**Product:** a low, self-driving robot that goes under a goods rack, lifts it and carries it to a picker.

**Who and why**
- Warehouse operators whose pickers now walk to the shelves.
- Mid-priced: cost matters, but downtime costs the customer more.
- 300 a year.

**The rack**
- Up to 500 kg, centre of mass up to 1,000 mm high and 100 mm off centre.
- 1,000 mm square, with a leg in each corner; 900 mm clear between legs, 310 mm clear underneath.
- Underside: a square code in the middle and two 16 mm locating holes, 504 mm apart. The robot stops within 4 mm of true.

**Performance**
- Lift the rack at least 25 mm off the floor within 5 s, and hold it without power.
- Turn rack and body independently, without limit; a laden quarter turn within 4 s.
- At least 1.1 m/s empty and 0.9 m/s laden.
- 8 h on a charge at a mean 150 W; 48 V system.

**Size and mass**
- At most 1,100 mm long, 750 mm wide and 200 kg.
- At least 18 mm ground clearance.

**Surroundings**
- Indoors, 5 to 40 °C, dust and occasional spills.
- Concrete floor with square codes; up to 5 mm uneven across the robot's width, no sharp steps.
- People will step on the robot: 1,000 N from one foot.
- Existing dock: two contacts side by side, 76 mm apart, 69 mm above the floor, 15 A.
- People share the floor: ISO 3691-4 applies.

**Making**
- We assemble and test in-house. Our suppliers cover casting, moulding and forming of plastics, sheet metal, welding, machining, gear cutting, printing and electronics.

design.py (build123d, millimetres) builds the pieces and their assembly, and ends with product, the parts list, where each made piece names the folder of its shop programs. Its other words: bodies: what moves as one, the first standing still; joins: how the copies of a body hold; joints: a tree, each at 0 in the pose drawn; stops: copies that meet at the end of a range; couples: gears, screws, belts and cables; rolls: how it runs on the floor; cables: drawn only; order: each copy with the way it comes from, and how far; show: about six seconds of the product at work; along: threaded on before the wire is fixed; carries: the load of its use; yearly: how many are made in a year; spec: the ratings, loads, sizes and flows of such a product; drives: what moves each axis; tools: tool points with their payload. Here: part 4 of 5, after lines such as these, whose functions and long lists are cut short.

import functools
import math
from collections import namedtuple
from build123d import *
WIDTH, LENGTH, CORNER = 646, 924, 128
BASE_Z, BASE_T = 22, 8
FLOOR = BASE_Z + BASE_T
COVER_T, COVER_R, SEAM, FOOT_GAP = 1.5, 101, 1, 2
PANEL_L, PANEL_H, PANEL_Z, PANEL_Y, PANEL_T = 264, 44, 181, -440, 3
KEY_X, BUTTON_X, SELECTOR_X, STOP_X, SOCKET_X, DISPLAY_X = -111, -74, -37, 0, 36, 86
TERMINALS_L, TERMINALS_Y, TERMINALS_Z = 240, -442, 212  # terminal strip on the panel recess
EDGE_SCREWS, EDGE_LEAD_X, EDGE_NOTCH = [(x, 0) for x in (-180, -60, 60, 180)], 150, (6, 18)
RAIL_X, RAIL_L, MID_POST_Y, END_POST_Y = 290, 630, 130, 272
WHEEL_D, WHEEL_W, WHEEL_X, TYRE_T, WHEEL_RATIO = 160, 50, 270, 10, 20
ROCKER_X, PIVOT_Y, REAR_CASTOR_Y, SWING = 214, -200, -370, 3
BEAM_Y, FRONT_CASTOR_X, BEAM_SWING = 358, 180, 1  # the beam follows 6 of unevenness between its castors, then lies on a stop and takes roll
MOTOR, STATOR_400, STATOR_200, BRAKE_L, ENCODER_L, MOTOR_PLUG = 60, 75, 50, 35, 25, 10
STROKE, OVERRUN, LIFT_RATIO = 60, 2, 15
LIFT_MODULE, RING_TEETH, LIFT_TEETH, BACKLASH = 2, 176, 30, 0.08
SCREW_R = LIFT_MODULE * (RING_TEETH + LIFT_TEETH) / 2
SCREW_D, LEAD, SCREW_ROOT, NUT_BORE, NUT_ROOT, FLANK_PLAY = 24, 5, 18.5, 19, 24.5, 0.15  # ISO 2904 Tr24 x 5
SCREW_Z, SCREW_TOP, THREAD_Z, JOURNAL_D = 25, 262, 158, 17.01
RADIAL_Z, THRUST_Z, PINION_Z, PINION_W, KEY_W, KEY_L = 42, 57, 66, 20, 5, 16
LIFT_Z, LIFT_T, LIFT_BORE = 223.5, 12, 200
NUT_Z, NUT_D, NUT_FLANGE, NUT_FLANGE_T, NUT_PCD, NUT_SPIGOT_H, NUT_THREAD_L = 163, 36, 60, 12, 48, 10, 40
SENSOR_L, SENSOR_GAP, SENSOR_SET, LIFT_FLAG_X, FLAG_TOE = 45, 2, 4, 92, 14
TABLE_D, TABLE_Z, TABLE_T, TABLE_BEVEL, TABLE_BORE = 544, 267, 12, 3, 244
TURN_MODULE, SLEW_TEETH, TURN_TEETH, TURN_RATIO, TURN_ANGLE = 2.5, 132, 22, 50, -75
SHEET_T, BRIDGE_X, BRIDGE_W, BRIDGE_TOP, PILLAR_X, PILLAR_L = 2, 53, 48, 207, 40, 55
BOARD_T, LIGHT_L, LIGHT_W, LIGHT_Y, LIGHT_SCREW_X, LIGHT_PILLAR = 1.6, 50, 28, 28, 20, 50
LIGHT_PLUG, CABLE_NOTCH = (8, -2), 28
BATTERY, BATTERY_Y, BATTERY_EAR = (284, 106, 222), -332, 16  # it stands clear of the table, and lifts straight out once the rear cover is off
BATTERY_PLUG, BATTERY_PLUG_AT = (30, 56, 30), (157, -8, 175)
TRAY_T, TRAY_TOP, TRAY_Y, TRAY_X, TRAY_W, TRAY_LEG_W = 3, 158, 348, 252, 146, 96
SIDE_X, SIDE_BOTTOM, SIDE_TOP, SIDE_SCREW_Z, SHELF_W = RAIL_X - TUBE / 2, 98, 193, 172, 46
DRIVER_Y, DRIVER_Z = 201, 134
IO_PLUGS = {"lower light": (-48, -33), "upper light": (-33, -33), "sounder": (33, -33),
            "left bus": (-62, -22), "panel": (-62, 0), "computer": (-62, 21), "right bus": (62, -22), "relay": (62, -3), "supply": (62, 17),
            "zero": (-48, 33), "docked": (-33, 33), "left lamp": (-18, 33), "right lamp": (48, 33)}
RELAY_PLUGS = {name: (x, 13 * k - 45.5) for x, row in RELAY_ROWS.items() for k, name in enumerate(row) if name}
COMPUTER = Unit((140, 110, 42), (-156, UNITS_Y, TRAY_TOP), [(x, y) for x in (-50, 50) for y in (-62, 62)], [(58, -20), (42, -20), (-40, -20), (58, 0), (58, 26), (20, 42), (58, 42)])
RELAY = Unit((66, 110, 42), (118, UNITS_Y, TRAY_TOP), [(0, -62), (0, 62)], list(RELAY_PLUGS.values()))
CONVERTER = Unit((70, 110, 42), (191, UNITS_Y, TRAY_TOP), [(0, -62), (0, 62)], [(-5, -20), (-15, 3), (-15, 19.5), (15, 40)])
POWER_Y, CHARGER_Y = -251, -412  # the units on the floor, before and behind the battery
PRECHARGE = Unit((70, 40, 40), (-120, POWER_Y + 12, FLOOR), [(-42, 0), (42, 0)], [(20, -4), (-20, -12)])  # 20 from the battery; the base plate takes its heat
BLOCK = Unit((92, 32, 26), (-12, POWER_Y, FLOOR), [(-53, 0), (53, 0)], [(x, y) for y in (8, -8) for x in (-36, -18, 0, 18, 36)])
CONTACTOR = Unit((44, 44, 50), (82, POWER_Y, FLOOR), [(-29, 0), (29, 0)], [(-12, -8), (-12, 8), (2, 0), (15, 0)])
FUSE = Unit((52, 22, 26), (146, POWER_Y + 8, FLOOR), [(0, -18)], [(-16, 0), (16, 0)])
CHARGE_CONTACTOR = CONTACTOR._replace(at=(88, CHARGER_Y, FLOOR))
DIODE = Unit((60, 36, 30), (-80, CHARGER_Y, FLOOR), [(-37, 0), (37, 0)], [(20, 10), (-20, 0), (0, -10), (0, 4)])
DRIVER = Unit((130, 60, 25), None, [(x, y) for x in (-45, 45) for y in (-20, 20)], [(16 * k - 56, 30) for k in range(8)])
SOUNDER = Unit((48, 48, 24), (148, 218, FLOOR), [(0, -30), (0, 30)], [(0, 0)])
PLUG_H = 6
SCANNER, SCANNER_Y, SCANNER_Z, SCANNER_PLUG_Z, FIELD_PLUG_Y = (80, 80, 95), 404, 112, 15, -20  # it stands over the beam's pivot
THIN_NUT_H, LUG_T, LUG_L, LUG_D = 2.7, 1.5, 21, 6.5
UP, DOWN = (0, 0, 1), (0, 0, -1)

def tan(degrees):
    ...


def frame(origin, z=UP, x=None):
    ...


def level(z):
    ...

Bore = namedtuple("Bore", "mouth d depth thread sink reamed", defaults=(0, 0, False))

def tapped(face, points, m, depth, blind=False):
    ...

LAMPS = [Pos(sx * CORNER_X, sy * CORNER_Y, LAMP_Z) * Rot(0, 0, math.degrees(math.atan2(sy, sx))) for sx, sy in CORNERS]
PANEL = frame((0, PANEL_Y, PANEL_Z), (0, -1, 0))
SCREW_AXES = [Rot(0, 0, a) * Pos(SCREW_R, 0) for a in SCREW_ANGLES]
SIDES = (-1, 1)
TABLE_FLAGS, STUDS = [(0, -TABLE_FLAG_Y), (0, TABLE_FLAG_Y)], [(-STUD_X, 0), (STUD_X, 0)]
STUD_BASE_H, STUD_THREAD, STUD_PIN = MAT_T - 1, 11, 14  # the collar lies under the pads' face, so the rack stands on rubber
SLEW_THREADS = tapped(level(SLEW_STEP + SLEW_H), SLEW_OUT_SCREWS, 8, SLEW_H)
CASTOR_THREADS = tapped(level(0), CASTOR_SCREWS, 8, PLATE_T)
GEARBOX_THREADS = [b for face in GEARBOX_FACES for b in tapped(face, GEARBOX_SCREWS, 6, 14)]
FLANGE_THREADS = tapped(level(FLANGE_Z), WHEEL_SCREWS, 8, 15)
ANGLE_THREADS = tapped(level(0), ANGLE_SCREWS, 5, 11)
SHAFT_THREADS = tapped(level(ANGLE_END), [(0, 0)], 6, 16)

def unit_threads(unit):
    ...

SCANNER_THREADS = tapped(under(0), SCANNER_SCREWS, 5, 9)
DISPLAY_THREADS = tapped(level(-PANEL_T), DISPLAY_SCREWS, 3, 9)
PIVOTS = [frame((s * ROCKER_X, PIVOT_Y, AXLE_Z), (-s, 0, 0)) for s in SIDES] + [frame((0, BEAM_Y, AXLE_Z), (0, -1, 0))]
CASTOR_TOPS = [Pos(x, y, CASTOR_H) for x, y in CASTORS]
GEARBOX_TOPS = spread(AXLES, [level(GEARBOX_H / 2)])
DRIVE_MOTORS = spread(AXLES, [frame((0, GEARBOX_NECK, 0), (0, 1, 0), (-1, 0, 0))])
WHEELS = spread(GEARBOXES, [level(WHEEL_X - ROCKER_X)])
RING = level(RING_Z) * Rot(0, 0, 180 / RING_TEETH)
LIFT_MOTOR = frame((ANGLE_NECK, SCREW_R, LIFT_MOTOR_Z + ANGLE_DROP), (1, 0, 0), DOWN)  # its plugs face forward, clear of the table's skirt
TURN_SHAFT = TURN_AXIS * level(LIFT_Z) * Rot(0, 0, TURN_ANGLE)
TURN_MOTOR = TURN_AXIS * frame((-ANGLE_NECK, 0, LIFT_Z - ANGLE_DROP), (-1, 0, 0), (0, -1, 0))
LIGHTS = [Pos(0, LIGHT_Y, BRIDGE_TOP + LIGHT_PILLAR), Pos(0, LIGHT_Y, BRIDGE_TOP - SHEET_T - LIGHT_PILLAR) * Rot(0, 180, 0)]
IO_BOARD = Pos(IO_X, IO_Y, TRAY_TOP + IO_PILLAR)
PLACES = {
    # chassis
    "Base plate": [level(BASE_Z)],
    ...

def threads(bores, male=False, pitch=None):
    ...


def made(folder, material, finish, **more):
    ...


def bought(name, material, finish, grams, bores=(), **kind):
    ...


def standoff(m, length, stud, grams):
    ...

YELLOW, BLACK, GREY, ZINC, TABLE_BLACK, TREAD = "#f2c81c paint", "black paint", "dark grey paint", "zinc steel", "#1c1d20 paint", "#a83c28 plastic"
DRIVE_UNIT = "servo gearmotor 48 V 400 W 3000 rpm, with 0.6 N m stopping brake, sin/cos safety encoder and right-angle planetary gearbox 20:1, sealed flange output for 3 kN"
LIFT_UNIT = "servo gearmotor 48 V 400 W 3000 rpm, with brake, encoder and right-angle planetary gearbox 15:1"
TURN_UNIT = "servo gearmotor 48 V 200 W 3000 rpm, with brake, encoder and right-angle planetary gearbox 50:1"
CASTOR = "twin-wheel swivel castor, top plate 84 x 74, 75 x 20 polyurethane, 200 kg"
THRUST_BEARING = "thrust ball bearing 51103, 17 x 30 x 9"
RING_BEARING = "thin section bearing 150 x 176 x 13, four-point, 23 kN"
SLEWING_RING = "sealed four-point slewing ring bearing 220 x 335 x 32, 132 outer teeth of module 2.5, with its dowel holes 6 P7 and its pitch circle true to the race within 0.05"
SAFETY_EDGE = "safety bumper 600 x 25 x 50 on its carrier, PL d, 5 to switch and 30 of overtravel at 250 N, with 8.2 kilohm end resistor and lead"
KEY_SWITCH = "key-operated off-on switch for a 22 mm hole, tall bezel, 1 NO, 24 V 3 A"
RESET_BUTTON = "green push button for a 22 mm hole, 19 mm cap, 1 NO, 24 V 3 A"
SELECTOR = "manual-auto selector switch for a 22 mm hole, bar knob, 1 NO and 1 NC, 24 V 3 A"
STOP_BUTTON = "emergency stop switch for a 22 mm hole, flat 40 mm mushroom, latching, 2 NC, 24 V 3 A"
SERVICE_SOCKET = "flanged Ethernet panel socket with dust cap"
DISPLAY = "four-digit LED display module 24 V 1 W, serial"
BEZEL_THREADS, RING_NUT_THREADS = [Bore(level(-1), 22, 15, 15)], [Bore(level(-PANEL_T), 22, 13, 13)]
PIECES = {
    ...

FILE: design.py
    "Rear cross tube": made("rear_cross_tube", "mild steel S235", BLACK),
    "Nose tube": made("nose_tube", "mild steel S235", BLACK),
    "Seat pad": made("seat_pad", "mild steel S235", BLACK),
    "Guide socket": made("guide_socket", "mild steel S235", BLACK),
    # rockers, beam and wheels
    "Pivot seat": made("pivot_seat", "mild steel S235", ZINC),
    "Seat screw": {"bought": "ISO4762 M8x20"},
    "Seat dowel": {"bought": "ISO2338 6x16"},
    "Stop pad": made("stop_pad", "rubber NR", "black rubber"),
    "Pivot boss": made("pivot_boss", "structural steel S355", GREY),
    "Pivot bush": bought("flanged sintered bush 20 x 26 x 16, flange 32 x 3", "sintered bronze", "bronze", 28),
    "Pivot pin": made("pivot_pin", "alloy steel 42CrMo4", "blackened steel"),
    "Pivot circlip": bought("shaft circlip DIN 471 20 x 1.2, groove 19 x 1.3", "spring steel", "blackened steel", 1.3),
    "Pivot set screw": {"bought": "ISO4026 M6x10"},
    "Rocker arm": made("rocker_arm", "structural steel S355", GREY),
    "Castor beam": made("castor_beam", "structural steel S355", GREY),
    "Gearbox plate": made("gearbox_plate", "structural steel S355", GREY),
    "Castor plate": made("castor_plate", "structural steel S355", GREY),
    "Castor top": bought(CASTOR, "steel", ZINC, 420, CASTOR_THREADS),
    "Castor fork": bought(CASTOR, "steel", ZINC, 480),
    "Castor wheels": bought(CASTOR, "polyurethane on aluminium", TREAD, 380),
    "Castor screw": {"bought": "ISO4762 M8x16"},
    "Drive gearbox": bought(DRIVE_UNIT, "aluminium and steel", "aluminium", 2100, GEARBOX_THREADS),
    "Drive output": bought(DRIVE_UNIT, "hardened steel", "ground steel", 750, FLANGE_THREADS),
    "Drive stator": bought(DRIVE_UNIT, "aluminium, steel and copper", "black paint", 900),
    "Drive rotor": bought(DRIVE_UNIT, "steel and magnets", "ground steel", 450),
    "Drive brake": bought(DRIVE_UNIT, "steel and copper", "dark grey paint", 400),
    "Drive encoder": bought(DRIVE_UNIT, "PA6-GF30", "black plastic", 110),
    "Gearbox dowel": {"bought": "ISO2338 6x16"},
    "Gearbox screw": {"bought": "ISO4762 M6x20"},
    "Wheel hub": made("wheel_hub", "mild steel S235", "blackened steel"),
    "Tyre": made("tyre", "TPU", TREAD),
    "Wheel screw": {"bought": "ISO4762 M8x25"},
    "Wheel guard": made("wheel_guard", "steel DC01", ZINC),
    "Guard screw": {"bought": "ISO4762 M5x8"},
    # lift
    "Screw housing": made("screw_housing", "free-cutting steel 11SMnPb30", "blackened steel"),
    "Housing screw": {"bought": "ISO10642 M5x16"},
    "Radial bearing outer ring": {"bought": "BEARING 6003"},
    "Radial bearing inner ring": {"bought": "BEARING 6003"},
    "Thrust bearing housing washer": bought(THRUST_BEARING, "bearing steel 100Cr6", "ground steel", 9.6),
    "Thrust bearing balls": bought(THRUST_BEARING, "bearing steel 100Cr6 balls in a pressed steel cage", "bright steel", 6.5),
    "Thrust bearing shaft washer": bought(THRUST_BEARING, "bearing steel 100Cr6", "ground steel", 9.9),
    "Lift screw": made("lift_screw", "alloy steel 42CrMo4", "blackened steel"),
    "Screw key": bought("parallel key DIN6885 A 5 x 5 x 16, steel C45", "steel C45", "bright steel", 3),
    "Screw pinion": made("screw_pinion", "alloy steel 42CrMo4", "blackened steel"),
    "Screw washer": {"bought": "ISO7089 M10"},
    "Screw lock nut": {"bought": "ISO7040 M10"},
    "Lift nut": made("lift_nut", "phosphor bronze", "bronze"),
    "Grease nipple": bought("grease nipple M6, DIN 71412 A, straight", "zinc steel", ZINC, 3.1, [Bore(level(0), 6, 5.5, 5.5)], male=True),
    "Gear hub": made("gear_hub", "aluminium 6061-T6", "aluminium"),
    "Hub screw": {"bought": "ISO10642 M6x20"},
    "Ring bearing outer ring": bought(RING_BEARING, "bearing steel", "ground steel", 210.6),
    "Ring bearing balls": bought(RING_BEARING, "steel balls in a brass cage", "brass", 59.1),
    "Ring bearing inner ring": bought(RING_BEARING, "bearing steel", "ground steel", 194.4),
    "Ring gear": made("ring_gear", "steel C45", "blackened steel"),
    "Outer clamp ring": made("outer_clamp_ring", "mild steel S235", ZINC),
    "Clamp screw": {"bought": "ISO4762 M5x12"},
    "Inner clamp ring": made("inner_clamp_ring", "mild steel S235", ZINC),
    "Inner clamp screw": {"bought": "ISO4762 M5x12"},
    "Motor bracket": made("motor_bracket", "mild steel S235", ZINC),
    "Bracket dowel": {"bought": "ISO2338 6x16"},
    "Bracket screw": {"bought": "ISO4762 M5x12"},
    "Lift gearbox": bought(LIFT_UNIT, "aluminium and steel", "aluminium", 1300, ANGLE_THREADS),
    "Lift output": bought(LIFT_UNIT, "hardened steel", "ground steel", 350, SHAFT_THREADS),
    "Lift stator": bought(LIFT_UNIT, "aluminium, steel and copper", "black paint", 900),
    "Lift rotor": bought(LIFT_UNIT, "steel and magnets", "ground steel", 400),
    "Lift brake": bought(LIFT_UNIT, "steel and copper", "dark grey paint", 400),
    "Lift encoder": bought(LIFT_UNIT, "PA6-GF30", "black plastic", 110),
    "Lift gearbox screw": {"bought": "ISO4762 M5x14"},
    "Lift motor pinion": made("lift_motor_pinion", "alloy steel 42CrMo4", "blackened steel"),
    "Pinion washer": bought("large or penny washer M6, 25 x 1.5, zinc steel", "mild steel", ZINC, 5.4),
    "Pinion screw": {"bought": "ISO7380 M6x12"},
    "Guide post": made("guide_post", "hardened shaft steel", "ground steel"),
    "Guide foot screw": {"bought": "ISO10642 M8x30"},
    "Stop sleeve": made("stop_sleeve", "mild steel S235", ZINC),
    "Guide bush": made("guide_bush", "phosphor bronze", "bronze"),
    "Stop cap": made("stop_cap", "alloy steel 42CrMo4", "blackened steel"),
    "Stop screw": {"bought": "ISO10642 M8x20"},
    "Lift plate": made("lift_plate", "mild steel S235", ZINC),
    "Nut screw": bought("hex flange bolt M6 x 20, class 8.8, zinc plated, DIN 6921", "steel, class 8.8", ZINC, 8.9, [Bore(level(-2), 6, 18, 18)], male=True),  # its flange bridges the slot
    "Lift flag": made("lift_flag", "steel DC01", ZINC),
    "Lift flag screw": {"bought": "ISO4762 M5x10"},
    "Proximity switch": bought("inductive proximity switch M12 x 1, 24 V PNP, range 4", "brass", "nickel", 30, [Bore(level(0), 12, SENSOR_L, SENSOR_L)], male=True, pitch=1),
    "Switch nut": {"bought": "ISO4035 M12x1"},
    # turntable
    "Slewing inner ring": bought(SLEWING_RING, "bearing steel", "blackened steel", 4100),
    "Slewing outer ring": bought(SLEWING_RING, "bearing steel", "bright steel", 5600, SLEW_THREADS),
    "Slewing dowel": {"bought": "ISO2338 6x16"},
    "Slewing screw": {"bought": "ISO4762 M8x30"},
    "Turn gearbox": bought(TURN_UNIT, "aluminium and steel", "aluminium", 1400, ANGLE_THREADS),
    "Turn output": bought(TURN_UNIT, "hardened steel", "ground steel", 350, SHAFT_THREADS),
    "Turn stator": bought(TURN_UNIT, "aluminium, steel and copper", "black paint", 600),
    "Turn rotor": bought(TURN_UNIT, "steel and magnets", "ground steel", 270),
    "Turn brake": bought(TURN_UNIT, "steel and copper", "dark grey paint", 400),
    "Turn encoder": bought(TURN_UNIT, "PA6-GF30", "black plastic", 110),
    "Turn gearbox screw": {"bought": "ISO10642 M5x20"},
    "Turn pinion": made("turn_pinion", "alloy steel 42CrMo4", "blackened steel"),
    "Zero bracket": made("zero_bracket", "steel DC01", ZINC),
    "Zero bracket screw": {"bought": "ISO4762 M5x14"},
    "Table": made("table", "aluminium 6061-T6", TABLE_BLACK, threads=threads(tapped(level(TABLE_T), STUDS, 8, TABLE_T))),
    "Table skirt": made("table_skirt", "aluminium 5052-H32", TABLE_BLACK),
    "Table screw": {"bought": "ISO10642 M8x25"},
    "Inner disc": made("inner_disc", "aluminium 6061-T6", TABLE_BLACK),
    "Well sleeve": made("well_sleeve", "aluminium 6061-T6", TABLE_BLACK),
    "Disc screw": {"bought": "ISO10642 M3x10", "finish": "blackened steel"},
    "Table pad": made("table_pad", "rubber NBR", "black rubber"),
    "Rack stud": made("rack_stud", "steel C45", "blackened steel", threads=threads([Bore(level(0), 8, STUD_THREAD, STUD_THREAD)], male=True)),
    "Table flag": made("table_flag", "free-cutting steel 11SMnPb30", ZINC),
    "Table flag screw": {"bought": "ISO10642 M5x25", "finish": "blackened steel"},
    # cameras
    "Camera leg": made("camera_leg", "steel DC01", ZINC),
    "Camera plate": made("camera_plate", "steel DC01", ZINC),
    "Bridge screw": {"bought": "ISO4762 M5x16"},
    "Camera": bought("code-reading camera 40 x 40, powered over Ethernet (IEEE 802.3af), 3 W", "aluminium", "black paint", 120),
    "Camera screw": {"bought": "ISO4762 M4x12"},
    "Camera nut": {"bought": "ISO4032 M4"},
    "Camera cover": made("camera_cover", "acetal (POM)", "white plastic"),
    "Light guide": made("light_guide", "acrylic", "#2a1416 plastic"),
    "Cover pillar": standoff(4, PILLAR_L, 8, 18),
    "Pillar screw": {"bought": "ISO4762 M4x12"},
    "Upper light pillar": standoff(3, LIGHT_PILLAR, 6, 10),
    "Lower light pillar": standoff(3, LIGHT_PILLAR, 0, 9),
    "Light board": made("light_board", "FR4", "green"),
    "Light board screw": {"bought": "ISO4762 M3x6"},
    # electrics
    "Battery": bought("LiFePO4 battery pack 48 V 30 Ah, 60 A, with protection board and thermistor; charge, current and temperature by CAN, with 120 ohm terminator", "steel case, cells", "#27508c paint", 14000),
    "Battery screw": {"bought": "ISO4762 M6x12"},
    "Distribution block": bought("covered power distribution block, 3 poles, 100 A, with three 80 V blade fuses: 10 A, 7.5 A and 7.5 A", "PA6 V0 and brass", "grey plastic", 160),
    "Fuse": bought("MIDI fuse 40 A 58 V in a splash-proof holder", "PA6 V0", "black plastic", 50),
    "Contactor": bought("sealed DC contactor 100 A, coil 24 V 3 W, with mirror contact and terminal boots", "PBT-GF30 V0", "black plastic", 190),
    "Precharge module": bought("potted precharge and brake chopper module 48 V: relay with 22 ohm, chopper at 60 V into 2 ohm, 1 kJ, with 80 C thermostat and 110 C thermal fuse", "aluminium", "aluminium", 220),
    "Charge contactor": bought("sealed DC contactor 100 A, coil 48 V 3 W, with auxiliary contact", "PBT-GF30 V0", "black plastic", 190),
    "Charge diode": bought("ideal diode module 80 V 30 A, with 20 A fuse and minus terminals", "aluminium", "aluminium", 90),
    "Sounder": bought("warning loudspeaker module 24 V 2 W", "ABS", "black plastic", 60),
    "Floor unit screw": {"bought": "ISO4762 M4x10"},
    "Side tray": made("side_tray", "aluminium 5052-H32", "aluminium"),
    "Side tray screw": bought("flanged button head screw M4 x 8, zinc plated, ISO 7380-2", "steel, class 8.8", ZINC, 1.5, [Bore(level(0), 4, 8, 8)], male=True),  # its flange bridges the slot
    "Servo driver": bought("servo driver 48 V, 15 A, 45 A peak, CANopen with switchable 120 ohm terminator, with two-channel safe torque off, quick-stop input, encoder loop-through and a separately fed brake output", "aluminium", "dark grey paint", 350, unit_threads(DRIVER)),
    "Driver screw": {"bought": "ISO4762 M4x10"},
    "Front tray": made("front_tray", "aluminium 5052-H32", "aluminium"),
    "Front tray screw": {"bought": "ISO4762 M5x10"},
    "Computer": bought("fanless navigation computer 24 V 20 W, with Wi-Fi, inertial sensor and Ethernet switch, two ports PoE (IEEE 802.3af)", "aluminium", "aluminium", 800),
    "Safety relay": bought("configurable safety controller 24 V 6 W, PL e, with two-axis speed and direction monitor (SS1, SLS, SDI), field-select outputs, contactor monitoring and delayed 2 A outputs", "PA6 V0", "#d8b400 plastic", 390),
    "Converter": bought("DC-DC converter 48 V to 24 V, 150 W, fused, with remote on", "aluminium", "aluminium", 450),
    "Tray nut": {"bought": "CLINCH M4"},
    "Tray unit screw": {"bought": "ISO4762 M4x10"},
    "Board standoff": {"bought": "STANDOFF M3x12"},
    "IO board": made("io_board", "FR4", "green"),
    "IO board screw": {"bought": "ISO4762 M3x6"},
    "Scanner bracket": made("scanner_bracket", "mild steel S235", ZINC),
    "Scanner bracket screw": {"bought": "ISO4762 M5x10"},
    "Scanner": bought("safety laser scanner 24 V 6 W, PL d, 3 m protective range, eight field sets switched by three input pairs, two OSSD outputs and Ethernet", "PC and aluminium", "black plastic", 600, SCANNER_THREADS),
    "Scanner screw": {"bought": "ISO4762 M5x10"},
    "Safety edge": bought(SAFETY_EDGE, "polyurethane foam in a rubber skin", "black rubber", 190),
    "Edge carrier": bought(SAFETY_EDGE, "aluminium", "black paint", 160),
    "Edge screw": {"bought": "ISO4762 M4x14"},
    "Charging bracket": made("charging_bracket", "mild steel S235", ZINC),
    "Charging bracket screw": {"bought": "ISO4762 M5x12"},
    "Charging plate": made("charging_plate", "phenolic laminate", "#2c5a34 plastic"),
    "Charging plate washer": bought("heavy washer M4, DIN 7349, 12 x 1.6, zinc steel", "mild steel", ZINC, 1.2),
    "Charging plate screw": {"bought": "ISO4762 M4x16"},
    "Charging pad": made("charging_pad", "copper", "copper"),
    "Pad screw": {"bought": "ISO10642 M3x12", "finish": "copper"},
    "Terminal screw": {"bought": "ISO10642 M5x25", "finish": "copper"},
    "Terminal thin nut": {"bought": "ISO4035 M5"},
    "Cable lug": bought("tubular cable lug M5, 10 mm2, tinned copper", "copper", "nickel", 4),
    "Terminal nut": {"bought": "ISO4032 M5"},
    # shell, covers, lamps and panel
    "Shell": made("shell", "ABS", YELLOW),
    "Ledge strip": made("ledge_strip", "ABS", "black plastic"),
    "Foot block": made("foot_block", "aluminium 6061-T6", "aluminium"),
    "Foot screw": {"bought": "ISO4762 M5x20"},
    "Rear cover": made("rear_cover", "steel DC01", YELLOW),
    "Front cover": made("front_cover", "steel DC01", YELLOW),
    "Cover rib": made("cover_rib", "mild steel S235", BLACK),
    "Cover brace": made("cover_brace", "mild steel S235", BLACK),
    "Table wiper": bought("self-adhesive wiper lip, NBR, 10 x 2, its lip bent back by 2 as fitted, cut to 870", "rubber NBR", "black rubber", 16),
    "Cover screw": {"bought": "ISO7380 M4x12", "finish": ZINC},
    "Nut plate": made("nut_plate", "mild steel S235", ZINC),
    "Radio window": made("radio_window", "acrylic", "#2b3c78 plastic"),
    "Aerial": bought("self-adhesive Wi-Fi aerial 2.4 and 5 GHz", "ABS", "black plastic", 12),
    "Side hatch": made("side_hatch", "ABS", YELLOW),
    "Hatch screw": {"bought": "ISO7380 M4x8", "finish": ZINC},
    "Nut strip": made("nut_strip", "mild steel S235", ZINC),
    "Lamp housing": made("lamp_housing", "ABS", "#f2c81c plastic"),
    "Lamp lens": made("lamp_lens", "PC", "clear"),
    "LED strip": bought("self-adhesive LED strip 24 V 1 W, amber", "polyimide", "dark grey plastic", 4),
    "Panel recess": made("panel_recess", "PA12", YELLOW),
    "Key switch bezel": bought(KEY_SWITCH, "PA6", "black plastic", 13, BEZEL_THREADS, male=True, pitch=1.5),
    "Key switch barrel": bought(KEY_SWITCH, "zinc alloy", "chrome", 24),
    "Key switch contacts": bought(KEY_SWITCH, "PA6", "grey plastic", 30, RING_NUT_THREADS, pitch=1.5),
    "Reset button bezel": bought(RESET_BUTTON, "PA6", "black plastic", 13, BEZEL_THREADS, male=True, pitch=1.5),
    "Reset button cap": bought(RESET_BUTTON, "PA6", "#0f5a32 plastic", 4),
    "Reset button contacts": bought(RESET_BUTTON, "PA6", "grey plastic", 30, RING_NUT_THREADS, pitch=1.5),
    "Selector bezel": bought(SELECTOR, "PA6", "black plastic", 13, BEZEL_THREADS, male=True, pitch=1.5),
    "Selector knob": bought(SELECTOR, "PA6", "black plastic", 7),
    "Selector contacts": bought(SELECTOR, "PA6", "grey plastic", 30, RING_NUT_THREADS, pitch=1.5),
    "Stop button bezel": bought(STOP_BUTTON, "PA6", "black plastic", 13, BEZEL_THREADS, male=True, pitch=1.5),
    "Stop button head": bought(STOP_BUTTON, "PA6", "#b3241f plastic", 14),
    "Stop button contacts": bought(STOP_BUTTON, "PA6", "grey plastic", 30, RING_NUT_THREADS, pitch=1.5),
    "Service socket": bought(SERVICE_SOCKET, "zinc alloy", "nickel", 35),
    "Service socket cap": bought(SERVICE_SOCKET, "rubber", "black rubber", 3),
    "Panel screw": {"bought": "TAPPING 2.9x9.5"},
    "Display case": bought(DISPLAY, "ABS", "black plastic", 30, DISPLAY_THREADS),
    "Display digits": bought(DISPLAY, "epoxy", "#58f078 plastic", 6),
    "Display screw": {"bought": "ISO7380 M3x10"},
    "Terminal strip": bought("pluggable terminal strip, 24 ways, 6 A", "PA6 V0", "green plastic", 90),
}


def each(*names):
    """All copies of these pieces."""
    return [f"{name}-{k + 1}" for name in names for k in range(len(PLACES[name]))]


def share(k, of, *names):
    """The copies that belong to the k-th of several like units."""
    return [copy for name in names for n in [len(PLACES[name]) // of] for copy in each(name)[k * n:(k + 1) * n]]


def gearmotor_case(kind):
    return [f"{kind} {part}" for part in ("gearbox", "stator", "brake", "encoder")]


def gearmotor(kind):
    return [*gearmotor_case(kind), f"{kind} output", f"{kind} rotor"]


def hinge(name, on, place, **more):
    return {"name": name, "type": "hinge", "on": on, "moves": name, "at": tuple(place.position), "axis": tuple(Plane(place).z_dir), **more}


def press_in(name, travel, x):
    return {"name": name, "type": "slide", "on": "frame", "moves": name, "at": (x, PANEL_Y, PANEL_Z), "axis": (0, 1, 0), "range": [0, travel]}


HANDS = ("left", "right")
ARMS = ("left rocker", "right rocker", "castor beam")
SWINGS = (SWING, SWING, BEAM_SWING)
ARM_COPIES = each("Rocker arm", "Castor beam")
CASTOR_ARMS = (0, 1, 2, 2)
CONTROLS = {"Key switch": "barrel", "Reset button": "cap", "Selector": "knob", "Stop button": "head"}

BODIES = {"frame": ["Base plate-1"], "castor beam": ["Castor beam-1"]}  # the bearings' balls and cages stay with the frame
JOINTS, COUPLES = [], []
for k, hand in enumerate(HANDS):
    BODIES[f"{hand} rocker"] = share(k, 2, "Rocker arm", "Gearbox plate", "Gearbox dowel", "Gearbox screw", *gearmotor_case("Drive"))
    BODIES[f"{hand} wheel"] = share(k, 2, "Drive output", "Wheel hub", "Tyre", "Wheel screw")
    BODIES[f"{hand} rotor"] = share(k, 2, "Drive rotor")
for k, name in enumerate(ARMS):
    BODIES[name] += share(k, 3, "Pivot boss", "Pivot bush")
    JOINTS.append(hinge(name, "frame", PIVOTS[k], range=[-SWINGS[k], SWINGS[k]], holds_by="load"))  # the floor under their wheels holds and moves them
for k, hand in enumerate(HANDS):
    JOINTS += [hinge(f"{hand} wheel", f"{hand} rocker", frame(WHEELS[k].position, (-1, 0, 0))), hinge(f"{hand} rotor", f"{hand} rocker", DRIVE_MOTORS[k])]
    COUPLES.append({"follows": f"{hand} rotor", "drive": f"{hand} wheel", "ratio": WHEEL_RATIO * SIDES[k], "between": share(k, 2, "Drive rotor", "Drive output"), "unit": True})
for k, carrier in enumerate(CASTOR_ARMS):
    BODIES[ARMS[carrier]] += share(k, 4, "Castor plate", "Castor top", "Castor screw")
    BODIES[f"castor swivel {k + 1}"], BODIES[f"castor wheel {k + 1}"] = share(k, 4, "Castor fork"), share(k, 4, "Castor wheels")
    JOINTS += [hinge(f"castor swivel {k + 1}", ARMS[carrier], CASTOR_TOPS[k]), hinge(f"castor wheel {k + 1}", f"castor swivel {k + 1}", frame(PLACES["Castor wheels"][k].position, (-1, 0, 0)))]

BODIES["lift"] = [*each("Lift plate", "Lift nut", "Grease nipple", "Guide bush", "Nut screw", "Lift flag", "Lift flag screw", "Slewing inner ring", "Slewing screw", "Turn gearbox screw", "Zero bracket", "Zero bracket screw", *gearmotor_case("Turn")),
                  *share(0, 2, "Slewing dowel"), *share(2, 3, "Proximity switch", "Switch nut")]
BODIES["table"] = [*each("Slewing outer ring", "Table", "Table skirt", "Table screw", "Inner disc", "Well sleeve", "Disc screw", "Table pad", "Rack stud", "Table flag", "Table flag screw"), *share(1, 2, "Slewing dowel")]
BODIES["ring gear"] = each("Ring gear", "Ring bearing outer ring", "Outer clamp ring", "Clamp screw")
BODIES["lift pinion"] = each("Lift output", "Lift motor pinion") + share(0, 2, "Pinion washer", "Pinion screw")
BODIES["turn pinion"] = each("Turn output", "Turn pinion") + share(1, 2, "Pinion washer", "Pinion screw")
BODIES["lift rotor"], BODIES["turn rotor"] = each("Lift rotor"), each("Turn rotor")
JOINTS += [{"name": "lift", "type": "slide", "on": "frame", "moves": "lift", "at": (0, 0, LIFT_Z), "axis": UP, "range": [-OVERRUN, STROKE + OVERRUN]},
           hinge("table", "lift", level(TABLE_Z)), hinge("turn pinion", "lift", TURN_SHAFT), hinge("turn rotor", "lift", TURN_MOTOR),
           hinge("ring gear", "frame", RING), hinge("lift pinion", "frame", Pos(0, SCREW_R, PINION_Z)), hinge("lift rotor", "frame", LIFT_MOTOR)]
for k, axis in enumerate(SCREW_AXES):
    BODIES[f"screw {k + 1}"] = share(k, 4, "Lift screw", "Screw key", "Screw pinion", "Screw washer", "Screw lock nut", "Radial bearing inner ring", "Thrust bearing shaft washer")
    JOINTS.append(hinge(f"screw {k + 1}", "frame", axis * level(PINION_Z)))
COUPLES += [{"follows": "screw 1", "drive": "lift", "ratio": -360 / LEAD, "between": ["Lift screw-1", "Lift nut-1"]},
            {"follows": "ring gear", "drive": "screw 1", "ratio": -LIFT_TEETH / RING_TEETH, "between": ["Ring gear-1", "Screw pinion-1"]},
            *[{"follows": f"screw {k}", "drive": "ring gear", "ratio": -RING_TEETH / LIFT_TEETH, "between": [f"Screw pinion-{k}", "Ring gear-1"]} for k in (2, 3, 4)],
            {"follows": "lift pinion", "drive": "ring gear", "ratio": -RING_TEETH / LIFT_TEETH, "between": ["Lift motor pinion-1", "Ring gear-1"]},
            {"follows": "lift rotor", "drive": "lift pinion", "ratio": LIFT_RATIO, "between": ["Lift rotor-1", "Lift output-1"], "unit": True},
            {"follows": "turn pinion", "drive": "table", "ratio": -SLEW_TEETH / TURN_TEETH, "between": ["Turn pinion-1", "Slewing outer ring-1"]},
            {"follows": "turn rotor", "drive": "turn pinion", "ratio": TURN_RATIO, "between": ["Turn rotor-1", "Turn output-1"], "unit": True}]
BODIES |= {name.lower(): each(f"{name} {part}") for name, part in CONTROLS.items()}
JOINTS += [hinge("key switch", "frame", PANEL * Pos(KEY_X, 0), range=[-90, 0]), hinge("selector", "frame", PANEL * Pos(SELECTOR_X, 0), range=[-90, 0]), press_in("reset button", 4, BUTTON_X), press_in("stop button", 5, STOP_X)]

STOPS = [{"joint": name, "at": way * SWINGS[k], "between": [ARM_COPIES[k], pad]} for k, (name, first) in enumerate(zip(ARMS, (1, -1, 1))) for way, pad in zip((first, -first), share(k, 3, "Stop pad"))]
STOPS += [{"joint": "lift", "at": -OVERRUN, "between": ["Guide bush-1", "Stop sleeve-1"]}, {"joint": "lift", "at": STROKE + OVERRUN, "between": ["Guide bush-1", "Stop cap-1"]}]

# Motors: 400 W give 1.27 N m and 200 W 0.64 N m at 3000 rpm, three times that for moments. Gearboxes pass 92 %, spur stages 97 %, greased screws 33 %.
# The drivers hold the lift to twice its rated force going up and to half of it going down, and the table to 300 N m.
# The rated load is 500 kg, 1000 high and up to 100 off the axis, whichever way the table turns it. The chassis stands on a triangle whose sides pass 141 from the axis
# and whose rear edge 200; once the beam lies on its stop the sides pass 217. That load would free a rocker at 1.0 m/s2 sideways, and the front castors at 1.4 forward.
# So under a rack the robot speeds up at 0.5 m/s2, brakes at 0.6 (16 N m a wheel) and takes curves at 0.2 sideways; it turns sharper corners on the spot.
# The lighter wheel then keeps 510 N for 200 N of braking, and needs a friction of 0.4 on the straight and 0.55 in a curve. Empty, the robot brakes at 1.1 m/s2.
DRIVES = [*[{"joint": f"{hand} wheel", "by": share(k, 2, "Drive stator", "Drive rotor"), "rated": 23, "peak": 69, "speed": 900, "brake": True} for k, hand in enumerate(HANDS)],
          {"joint": "lift", "by": ["Lift stator-1", "Lift rotor-1"], "rated": 6800, "peak": 14000, "speed": 16, "brake": True},
          {"joint": "table", "by": ["Turn stator-1", "Turn rotor-1"], "rated": 160, "peak": 300, "speed": 60, "brake": True}]


def pairs(first, second, how):
    """Joins each copy of the first to its own one of the second."""
    first, second = (each(n) if isinstance(n, str) else n for n in (first, second))
    return [[copy, second[k * len(second) // len(first)], how] for k, copy in enumerate(first)]


JOINS = [  # steel is MIG-welded in a jig; the chassis is stress-relieved, then faced, bored and drilled; skirt and sleeve are TIG-welded from below
    *pairs(each("Post", "Sill", "Cross tube", "Rear cross tube", "Nose tube", "Seat pad", "Guide socket"), "Base plate", "weld"), *pairs("Post", "Top rail", "weld"), *pairs("Rib seat", "Top rail", "weld"), *pairs("Nose tube", "Cross tube", "weld"),
    *pairs(each("Post")[3::4], "Cross tube", "weld"), *pairs("Post", [f"Sill-{k}" for k in (1, 3, 2, 4)], "weld"),
    *pairs(each("Seat pad")[:2], "Rear cross tube", "weld"), *pairs("Nose tube", ["Seat pad-3"], "weld"), *pairs("Guide socket", each("Seat pad")[:2], "weld"),
    *pairs("Table skirt", "Table", "weld"), *pairs("Well sleeve", "Inner disc", "weld"), *pairs("Cover brace", "Cover rib", "weld"),
    *pairs("Pivot boss", ARM_COPIES, "weld"), *pairs("Gearbox plate", "Rocker arm", "weld"), *pairs("Castor plate", [ARM_COPIES[k] for k in CASTOR_ARMS], "weld"),
    *pairs("Pivot bush", "Pivot boss", "press"), *pairs("Pivot circlip", "Pivot pin", "snap"), *pairs("Seat dowel", "Seat pad", "press"),
    *pairs("Stop pad", ["Seat pad-1", "Guide socket-1", "Seat pad-2", "Guide socket-2", "Seat pad-3", "Seat pad-3"], "glue"),
    *pairs("Gearbox dowel", "Gearbox plate", "press"), *pairs("Tyre", "Wheel hub", "overmould"),
    *pairs("Radial bearing inner ring", "Lift screw", "press"), *pairs("Thrust bearing shaft washer", "Lift screw", "press"), *pairs("Ring bearing outer ring", "Ring gear", "press"),
    *pairs("Thrust bearing housing washer", "Screw housing", "rests"), *pairs("Guide post", "Guide socket", "press"), *pairs("Stop sleeve", "Guide socket", "rests"), *pairs("Bracket dowel", "Base plate", "press"),
    *pairs("Radial bearing outer ring", "Screw housing", "glue"),  # retaining compound, which sets after the lock nut is tight
    *pairs("Screw key", "Lift screw", "press"),  # a close fit, kept in by the pinion
    *pairs("Board standoff", "Front tray", "press"),  # self-clinching, drawn without its head
    *pairs("Service socket cap", "Service socket", "press"),  # a rubber bung, drawn as squeezed
    *pairs("Tray nut", "Front tray", "press"), *pairs("Light guide", "Camera cover", "press"),
    *pairs("Slewing dowel", each("Slewing inner ring", "Slewing outer ring"), "press"), *pairs("Table pad", "Table", "glue"),
    # these are set from the shell's outside in a jig; a gap-filling methacrylate takes up the scatter of the formed wall
    *pairs(each("Ledge strip", "Lamp housing", "Panel recess", "Nut plate", "Nut strip"), "Shell", "glue"),
    *pairs("Lamp lens", "Lamp housing", "glue"), *pairs("LED strip", "Lamp housing", "glue"),
    # ribs and braces stand on their seats, so a foot only presses their glue
    *[join for name in ("Cover rib", "Cover brace", "Table wiper") for join in pairs(name, each("Rear cover", "Front cover"), "glue")],
    *pairs("Radio window", "Front cover", "glue"), *pairs("Aerial", "Radio window", "glue")]


# ---------------------------------------------------------------- order of assembly
def put(what, way=UP, travel=None, **more):
    return {"put": each(what) if isinstance(what, str) else what, "from": tuple(way), "travel": travel or 300, **more}


def along(what, travel=60, way=1):
    """Each copy comes along its own z axis, as a screw does."""
    steps = {}
    for copy in each(what) if isinstance(what, str) else what:
        name, _, number = copy.rpartition("-")
        steps.setdefault(tuple(round(way * v, 6) for v in Plane(PLACES[name][int(number) - 1]).z_dir), []).append(copy)
    return [put(batch, axis, travel) for axis, batch in steps.items()]


def group(name, steps, way=UP, travel=300, path=None):
    """Built aside, then brought in."""
    return [{"group": name, "steps": steps}, {"put": ["@" + name], "path": path} if path else put(["@" + name], way, travel)]


def castor_steps(k):
    return [put(share(k, 4, "Castor top", "Castor fork", "Castor wheels"), DOWN), *along(share(k, 4, "Castor screw"))]


def pivot_steps(k):
    own = lambda *names: share(k, 3, *names)
    return [*along(own("Pivot bush")), put(own("Pivot seat"), DOWN), *along(own("Pivot pin"), 120, -1), *along(own("Pivot circlip")), *along(own("Pivot set screw"))]


def rocker_steps(k):
    own, below = lambda *names: share(k, 2, *names), -Plane(GEARBOX_TOPS[k]).z_dir
    return group(ARMS[k], [put(own("Rocker arm")), *along(share(k, 3, "Pivot boss")), put(own("Gearbox plate") + share(k, 4, "Castor plate"), DOWN), put(own("Gearbox dowel"), below),
                           put(own(*gearmotor("Drive")), below), *along(own("Gearbox screw")), *pivot_steps(k), *castor_steps(k)])


def wheel_steps(k):
    own, out = lambda *names: share(k, 2, *names), (SIDES[k], 0, 0)
    return [*group(f"{HANDS[k]} wheel", [put(own("Wheel hub")), {"put": own("Tyre"), "in_place": "poured"}], out),  # the tyre is injected onto the blasted and primed hub
            *along(own("Wheel screw")), put(own("Wheel guard"), out)]


def screw_steps(k):
    own = lambda *names: share(k, 4, *names)
    spindle = [put(own("Lift screw")), put(own("Screw key"), Plane(SCREW_AXES[k]).x_dir), put(own("Screw pinion"), DOWN),
               put(own("Thrust bearing shaft washer"), DOWN)]  # the 51103 comes apart: a soft sleeve presses this washer up to the pinion, with the screw's top on the anvil
    return group(f"screw unit {k + 1}", [put(own("Screw housing")), put(own("Radial bearing outer ring", "Radial bearing inner ring"), DOWN), put(own("Thrust bearing housing washer", "Thrust bearing balls")),
                                         *group(f"spindle {k + 1}", spindle), put(own("Screw washer"), DOWN), put(own("Screw lock nut"), DOWN)])


def nut_steps(k):
    return [{"group": f"nut {k + 1}", "steps": [put(share(k, 4, "Lift nut")), *along(share(k, 4, "Grease nipple"))]},
            put([f"@nut {k + 1}"], UP, SCREW_TOP - NUT_Z + 1, lead=LEAD, at=tuple(SCREW_AXES[k].position))]


def switch_steps(k):
    return [*along(share(k, 3, "Proximity switch")), *along(share(k, 3, "Switch nut")[:1], 40), *along(share(k, 3, "Switch nut")[1:], 30)]


def side_tray_steps(k):
    own = lambda *names: share(k, 2, *names)
    return group(f"{HANDS[k]} tray", [put(own("Side tray")), *along(own("Servo driver")), *along(own("Driver screw"))], path=[(0, 0, 48), (-24 * SIDES[k], 0, 0), (0, 0, 200)])


def rail_steps(k):
    return group(f"{HANDS[k]} rail", [put(share(k, 2, "Top rail")), put(share(k, 2, "Rib seat"), (-SIDES[k], 0, 0))])


def cover_steps(k):
    own = lambda *names: share(k, 2, *names)
    return [*group(f"deck frame {k + 1}", [put(own("Cover rib")), put(own("Cover brace"), (0, -SIDES[k], 0))], DOWN), put(own("Table wiper"), DOWN)]


def lamp_steps(k):
    out = Plane(LAMPS[k]).x_dir
    return group(f"lamp {k + 1}", [put(share(k, 4, name), out) for name in ("Lamp housing", "LED strip", "Lamp lens")], -out, 100)


FORE, AFT = (0, 1, 0), (0, -1, 0)
PANEL_STEPS = [put("Panel recess"), *[step for name, part in CONTROLS.items() for step in (put(each(f"{name} bezel", f"{name} {part}"), AFT), put(f"{name} contacts", FORE))],
               put(each("Service socket", "Service socket cap"), AFT), put(each("Display case", "Display digits"), FORE), *along("Display screw"), put("Terminal strip"), *along("Panel screw")]
SLEW_STEPS = [put(each("Slewing inner ring", "Slewing outer ring")), put(share(0, 2, "Slewing dowel"), DOWN), put(share(1, 2, "Slewing dowel"))]  # the anvil backs the ring that takes the dowel
# Screws into metal get medium threadlocker. Screws, gears and posts are greased; the nuts again each month, through their nipples, with the lift raised and the covers off.
# All screws from below go in at one step, with the bare chassis on its stand.
# Each lift screw is turned so that its thread starts outward before the ring gear is meshed; each nut is then turned to a height gauge, and screwed down through its slots.
# With the shell on and the battery still out, the charging plate is centred in its opening and its two screws are tightened. The wipers get silicone grease.
ORDER = [
    put("Base plate"), put("Seat pad"), put(each("Guide socket", "Post")), put("Sill"), put(each("Cross tube", "Rear cross tube")), put("Nose tube"), *rail_steps(0), *rail_steps(1),
    put(each("Seat dowel", "Bracket dowel", "Stop pad", "Guide post")), *[step for k in range(4) for step in screw_steps(k)], put("Gear hub"), *along(each("Housing screw", "Hub screw", "Guide foot screw")),
    *rocker_steps(0), *rocker_steps(1),
    *group("castor beam", [put("Castor beam"), *along(share(2, 3, "Pivot boss")), put(share(1, 2, "Castor plate"), DOWN), *pivot_steps(2), *castor_steps(2), *castor_steps(3)]), *along("Seat screw"),
    *wheel_steps(0), *wheel_steps(1), *along("Guard screw"), *side_tray_steps(0), *side_tray_steps(1), *along("Side tray screw"),
    *group("ring gear", [put("Ring gear"), put(each("Ring bearing outer ring", "Ring bearing balls", "Ring bearing inner ring"), DOWN), put("Outer clamp ring", DOWN), *along("Clamp screw")]),
    put("Inner clamp ring"), *along("Inner clamp screw"),
    *group("cameras", [put("Camera plate"), *along("Camera"), *along("Camera screw"), *along("Camera nut"), put("Upper light pillar"), put("Lower light pillar", DOWN),
                       *along("Light board"), *along("Light board screw"), *group("camera cover", [put("Camera cover"), put(each("Light guide", "Cover pillar"), DOWN)]),
                       *group("switch leg", [put(["Camera leg-1"]), *switch_steps(0), *switch_steps(1)], (1, 0, 0)), put(["Camera leg-2"], DOWN), *along("Pillar screw", 12)]), *along("Bridge screw"),
    put(each("Precharge module", "Distribution block", "Contactor", "Fuse", "Charge contactor", "Charge diode", "Sounder", "Foot block")), *along(each("Floor unit screw", "Foot screw")),
    *group("charging contacts", [put("Charging plate"), *along("Charging pad"), *along(each("Pad screw", "Terminal screw")), *along("Terminal thin nut"), *along("Cable lug"), *along("Terminal nut"), put("Charging bracket", FORE),
                                 *along("Charging plate washer"), *along("Charging plate screw")]),
    *along("Charging bracket screw"),
    *group("lift drive", [put("Motor bracket"), put(each(*gearmotor("Lift"))), *along("Lift gearbox screw"), put("Lift motor pinion", DOWN), *along(["Pinion washer-1"]), *along(["Pinion screw-1"])]), *along("Bracket screw"),
    put("Stop sleeve"), put("Guide bush"), put("Stop cap"), *along("Stop screw"),
    *[step for k in range(4) for step in nut_steps(k)],

    *group("lift platform", [put("Lift plate"), put(each(*gearmotor("Turn")), DOWN), *along("Turn gearbox screw"), put("Lift flag", DOWN), *along("Lift flag screw"),
                             *group("zero switch", [put("Zero bracket"), *switch_steps(2)]), *along("Zero bracket screw"), *group("slewing ring", SLEW_STEPS), *along("Slewing screw"),
                             put("Turn pinion"), *along(["Pinion washer-2"]), *along(["Pinion screw-2"])]), *along("Nut screw"),
    *group("front tray", [put("Front tray"), put(each("Board standoff", "Tray nut"), DOWN), put(each("Computer", "Safety relay", "Converter", "IO board")), *along(each("Tray unit screw", "IO board screw"))],
           path=[(0, 20, 0), (0, 0, 300)]), *along("Front tray screw"),
    *group("scanner", [put("Scanner bracket"), put("Scanner"), *along("Scanner screw")]), *along("Scanner bracket screw"), put(each("Safety edge", "Edge carrier"), FORE), *along("Edge screw"),
    {"group": "shell", "steps": [put("Shell"), put("Ledge strip", DOWN), *along("Nut plate", 30, -1), *along("Nut strip", 60, -1), *[step for k in range(4) for step in lamp_steps(k)], *group("panel", PANEL_STEPS, FORE, 100)]},
    {"put": ["@shell"], "turn": {"at": (0, -LENGTH / 2, FLOOR + FOOT_GAP), "axis": (1, 0, 0), "angle": 1}, "path": [(0, -6, 0), (0, 0, 300)]},  # hooked over the charging plate, then let down at the nose
    *along("Side hatch"), *along("Hatch screw"),
    *group("table", [put("Table"), put("Table skirt", DOWN), put(each("Table pad", "Rack stud")), put("Table flag", DOWN), *along("Table flag screw")]), *along("Table screw"),
    *group("inner disc", [put("Inner disc"), put("Well sleeve", DOWN)]), *along("Disc screw"),
    put("Battery"), *along("Battery screw"),
    *group("rear cover", [put("Rear cover"), *cover_steps(0)]),
    *group("front cover", [put("Front cover"), *cover_steps(1), *along("Radio window", 30, -1), *along("Aerial", 30, -1)]), *along("Cover screw")]

# ---------------------------------------------------------------- harness
# Rails
#   48 V permanent, 40 A, 60 A for moments: battery, fuse, distribution block. From it go the main contactor, the precharge module (on a 7.5 A way) and the converter (4 A, on the 10 A way).
#   48 V switched, 40 A: main contactor, distribution block, then one 2 x 4 mm2 feed a side through the rear driver to the front one (10 A a motor, 30 A for moments).
#     The precharge module fills the drivers for 0.5 s before the contactor closes (2.3 A), and its chopper burns what braking gives back above 60 V.
#     The chopper hangs on the other 7.5 A way; its cable is 3 x 1.5 mm2. A laden stop with a full pack gives it 0.2 kJ, at 11 A rms or less. Shorted, it draws 26 A,
#     which opens that fuse within 0.5 s, or 0.7 kJ. The module's thermostat lies in the main contactor's coil circuit, and its thermal fuse in series with both resistors.
#   Charging, 15 A: plus pad, charge contactor, fused diode, distribution block. The contactor's coil hangs on the pads, so the charger closes it, and wakes a flat pack.
#     Off the dock both diode and contactor keep the pads dead. The contactor's auxiliary contact tells the IO board of the dock, and of a fault if it stays shut after leaving.
#   24 V, 6 A: converter, turned on by the key. It feeds computer, safety relay and IO board, by the bus cables the drivers' logic, and through the safety relay the scanner.
#   24 V safe, 2 A a side: two outputs in series in the safety relay, then a stop cable a side through the front driver to the rear one. It is the only supply of the four spring brakes.
#   48 V over Ethernet, 3 W each: computer to both cameras.
#   3.3 V, 0.5 A: on the IO board.
# Loads and inputs
#   Wheel motors: front drivers. Turn motor: left rear driver. Lift motor: right rear driver. Each has a motor and brake cable (1.5 mm2, 10 A, 30 A for moments) and an encoder cable.
#   Stop button (2 NC), reset button and selector: terminal strip, stop cable, safety relay. Scanner (2 OSSD), safety edge and both limit switches: each by its own cable to the safety relay.
#   Both wheels' safety encoders: looped through their drivers, then a speed cable each to the safety relay. Three output pairs of the relay choose the scanner's field, by the field cable.
#   Key, selector, display and rear lamps: terminal strip, panel cable, IO board. Front lamps, camera lights, sounder, dock contact, zero switch and the relay's copy of the limit switches: IO board.
#   Cameras, the scanner's data, aerial and service socket: computer. The computer reaches the IO board, the four drivers and, behind the right rear one, the battery by CAN.
#     The bus is one line with 120 ohm at each end (ISO 11898-2): in the battery, and in the left rear driver, the only one whose terminator is switched on.
# Fields: the safety relay takes speed and direction from the wheels. The lift is down while only the lower switch is on, and up while only the upper one is.
#   A field is 0.13 s of travel, the braking distance and 100 more. It starts at the nose, or at the front of the carried rack.
#   Lift down, to 1.26 m/s: 1000 long and 750 wide, which passes between a rack's legs. Lift up, to 1.0 m/s: 1100 long and 1100 wide.
#   To 0.5 m/s, toward a rack or a station: 400 long, in either width. Curves have their own two fields, one to each side.
#   Creep, to 0.15 m/s, for the last 400 and while the lift is neither down nor up: no field; the sounder is on, and the safety edge guards.
#   The relay also holds backing, which is only onto the dock, to 0.1 m/s, and the difference of the wheels to the sideways limit. Too high a speed trips it as the stop button does.
# Stops, all of them SS1, by the safety relay alone
#   Scanner: two cores of the stop cables choose and start the drivers' own ramp, 0.6 m/s2 with the lift up and 1.1 with it down, and the relay watches the speed fall. At standstill it cuts
#     both torque-off channels and the brakes' supply. The main contactor stays shut, and the robot goes on by itself once the field has been clear for 2 s.
#   Stop button and safety edge: the same ramp, but then the main contactor opens too, and only the reset button restarts, if the mirror contact shows the contactor open.
#   The wheel brakes stop a moving robot only if the speed leaves the ramp or the supply fails. Their 0.6 N m are 163 N at each tyre: 0.6 m/s2 laden, and no skid empty at a friction of 0.5.
#     Each day, on the dock, the drivers push against each brake and the relay checks that it holds. With the selector on manual, the reset button, held down, feeds only the brakes, to push the robot by hand.
BEND = 3.4  # bend radius, in diameters
LANE_Z, UPPER_LANE_Z, LANES = SIDE_TOP + 5, SIDE_TOP + 12, (234, 239.5, 246)  # two layers on the shelves
END_Z, UPPER_END_Z = 227, 238  # two layers in the ends, outside the table's skirt
RED, BLUE, ORANGE, GREEN, SIGNAL, POWER, SAFETY, BUS = (f"{colour} rubber" for colour in ("red", "blue", "orange", "green", "grey", "black", "yellow", "violet"))


def cable(d, finish, *runs):
    """Each run is a body and the corners that the cable keeps on it; between two runs it hangs free."""
    # ties and spiral wrap aren't drawn, nor the bow where two cables cross; the cores of one plug are one cable
    through = []
    for body, corners in runs:
        points = [Vector(c) for c in corners]
        ways = [(b - a).normalized() for a, b in zip(points, points[1:])]
        marks = [(points[0], ways[0])]
        for p, u, v in zip(points[1:], ways, ways[1:]):
            back = BEND * d * tan(u.get_angle(v) / 2)
            marks += [(p - u * back, u), (p + v * back, v)]
        marks.append((points[-1], ways[-1]))
        through += [[body, tuple(p), tuple(way)] for k, (p, way) in enumerate(marks) if k == 0 or (p - marks[k - 1][0]).length > 0.5]
    return {"d": d, "finish": finish, "through": through}


def fixed(d, finish, *corners):
    return cable(d, finish, ("frame", corners))


def over(point, z):
    return point[0], point[1], z


def arch(d, finish, start, z, end, *via):
    """Up from one socket, across at height z, and down into another."""
    return fixed(d, finish, start, over(start, z), *[over(p, z) for p in via], over(end, z), end)


def driver(side, n):
    """The n-th socket, counted from the wheel, of the front (n > 0) or the rear driver."""
    return side * (SIDE_X - TRAY_T - DRIVER.size[2] / 2), math.copysign(DRIVER_Y + DRIVER.sockets[abs(n) - 1][0], n), DRIVER_Z + DRIVER.size[1] / 2 + PLUG_H


def motor_plugs(place, stator, way):
    """Where the motor and the encoder cable leave, toward the back (1) or the flange (-1)."""
    return [tuple((place * Pos(x, MOTOR / 2 + 6, z + 8 * way)).position) for x, z in ((-MOTOR_PLUG, stator + BRAKE_L / 2), (MOTOR_PLUG, stator + BRAKE_L + ENCODER_L / 2))]


def io(name):
    return tuple((IO_BOARD * Pos(*IO_PLUGS[name], BOARD_T)).position)


def relay(name):
    return tuple((Pos(*RELAY.at) * Pos(*RELAY_PLUGS[name], RELAY.size[2] + PLUG_H)).position)


def forward(x, end, front=END_Z):
    """Along one shelf, and down into a socket on the front tray."""
    return [*[(x, y, z) for y, z in ((232, LANE_Z), (END_POST_Y, front), (end[1], front))], over(end, front), end]


def from_rear(x, z=END_Z):
    """From the rear end down onto a shelf."""
    return [(x, -335, z), (x, -290, LANE_Z)]


def riser(start, z, x, top):
    """From a socket on the floor across to the side, and up there."""
    return [start, over(start, z), (x, start[1], z), (x, start[1], top)]


def sockets_of(piece, unit):
    return lambda k: tuple((PLACES[piece][0] * Pos(*unit.sockets[k], unit.size[2] + PLUG_H)).position)


block, fuse, main, precharge = sockets_of("Distribution block", BLOCK), sockets_of("Fuse", FUSE), sockets_of("Contactor", CONTACTOR), sockets_of("Precharge module", PRECHARGE)
charge, diode, sounder = sockets_of("Charge contactor", CHARGE_CONTACTOR), sockets_of("Charge diode", DIODE), sockets_of("Sounder", SOUNDER)
computer, converter = sockets_of("Computer", COMPUTER), sockets_of("Converter", CONVERTER)
plus, minus, gauge = ((BATTERY_PLUG_AT[0] + 9, BATTERY_Y + BATTERY_PLUG_AT[1] + y, FLOOR + BATTERY_PLUG_AT[2]) for y in (18, 0, -18))
lugs = [tuple((place * Pos(0, -LUG_L, LUG_D / 2 - 0.5)).position) for place in PLACES["Cable lug"]]
strip_end = lambda s: (s * TERMINALS_L / 2, TERMINALS_Y + 2, TERMINALS_Z + 7)
lamp = lambda k, r: tuple((LAMPS[k] * Pos(r, 0)).position)
scanner = lambda s, out=PLUG_H, y=0: (s * (SCANNER[0] / 2 + out), SCANNER_Y + y, SCANNER_Z + SCANNER_PLUG_Z)
edge_lead = lambda back: (EDGE_LEAD_X, LENGTH / 2 - back, BASE_Z + BASE_T / 2)
upper_light, lower_light = (tuple((place * Pos(*LIGHT_PLUG)).position) for place in LIGHTS)

CABLES = [
    # battery, fuse and main contactor: 10 mm2; the battery's leads are long enough to lay its plug aside
    fixed(6, RED, plus, over(plus, 134), over(fuse(1), 134), fuse(1)), fixed(6, BLUE, minus, over(minus, 120), (minus[0], block(8)[1], 120), over(block(8), 120), block(8)),
    arch(6, RED, fuse(0), 120, block(3)), arch(6, RED, block(4), 108, main(1)), arch(6, RED, main(0), 108, block(9)),
    fixed(4, BUS, gauge, over(gauge, 170), (205, -320, 170), (205, -320, 226), over(driver(1, -7), 226), driver(1, -7)),
    arch(7, POWER, block(0), 104, precharge(0)), arch(4, SAFETY, main(2), 130, precharge(1)),
    fixed(4, SAFETY, *riser(main(3), 162, 200, LANE_Z), (LANES[0], -190, LANE_Z), *forward(LANES[0], relay("contactor"))),
    fixed(6, POWER, *riser(block(7), 150, 212, LANE_Z), (LANES[1], -228, LANE_Z), *forward(LANES[1], converter(0))),
    # charging
    arch(6, RED, lugs[1], 112, charge(0)), arch(6, RED, charge(1), 108, diode(0)), arch(6, BLUE, lugs[0], 112, diode(2)), arch(3.5, BLUE, charge(2), 122, diode(3)),
    arch(8, POWER, diode(1), 132, block(5), (-166, CHARGER_Y), (-166, block(5)[1])),
    fixed(3.5, SIGNAL, *riser(charge(3), 153, -180, END_Z), *from_rear(-LANES[0]), *forward(-LANES[0], io("docked"), END_Z + 5)),
    # panel
    fixed(7, SIGNAL, strip_end(-1), (-190, *strip_end(-1)[1:]), *from_rear(-LANES[2]), *forward(-LANES[2], io("panel"), UPPER_END_Z)),
    fixed(6, SAFETY, strip_end(1), (190, *strip_end(1)[1:]), *from_rear(LANES[2]), *forward(LANES[2], relay("panel"))),
    *[fixed(4, SIGNAL, (x, PANEL_Y + 39, PANEL_Z + 19), (x, PANEL_Y + 39, TERMINALS_Z + 7), (x, TERMINALS_Y + 8, TERMINALS_Z + 7)) for x in (KEY_X, BUTTON_X, SELECTOR_X, STOP_X)],
    fixed(4, SIGNAL, (DISPLAY_X, PANEL_Y + 19, PANEL_Z), (DISPLAY_X, PANEL_Y + 39, PANEL_Z), (DISPLAY_X, PANEL_Y + 39, TERMINALS_Z + 7), (DISPLAY_X, TERMINALS_Y + 8, TERMINALS_Z + 7)),
    fixed(5, BLUE, (SOCKET_X, PANEL_Y + 28, PANEL_Z), (SOCKET_X, -394, PANEL_Z), (SOCKET_X, -394, 143), (-60, -422, 143), (-165, -422, 143), (-165, -422, UPPER_END_Z),
          *from_rear(-LANES[1], UPPER_END_Z), *forward(-LANES[1], computer(2))),
    # front tray
    arch(4, POWER, converter(1), 220, io("supply")), arch(4, POWER, converter(2), 220, relay("supply")), arch(4, POWER, converter(3), 234, computer(4), (60, 361)),
    arch(4, SIGNAL, relay("board"), 220, io("relay")), arch(4, SIGNAL, computer(3), 220, io("computer")),
    fixed(5, BLUE, scanner(-1), scanner(-1, 24), over(scanner(-1, 24), 226), over(computer(6), 226), computer(6)),
    fixed(5, SAFETY, scanner(1), scanner(1, 24), over(scanner(1, 24), 226), over(relay("scanner"), 226), relay("scanner")),
    fixed(5, SAFETY, scanner(1, y=FIELD_PLUG_Y), scanner(1, 24, FIELD_PLUG_Y), over(scanner(1, 24, FIELD_PLUG_Y), 226), over(relay("fields"), 226), relay("fields")),
    fixed(3, SAFETY, edge_lead(0), edge_lead(13), over(edge_lead(13), 145), over(edge_lead(48), 145), over(edge_lead(48), 220), over(relay("edge"), 220), relay("edge")),  # it crosses the scanner's beam outside the field
    arch(4, SAFETY, driver(-1, 6), 244, relay("left stop"), (-100, relay("left stop")[1])), arch(4, SAFETY, driver(1, 6), 236, relay("right stop")),
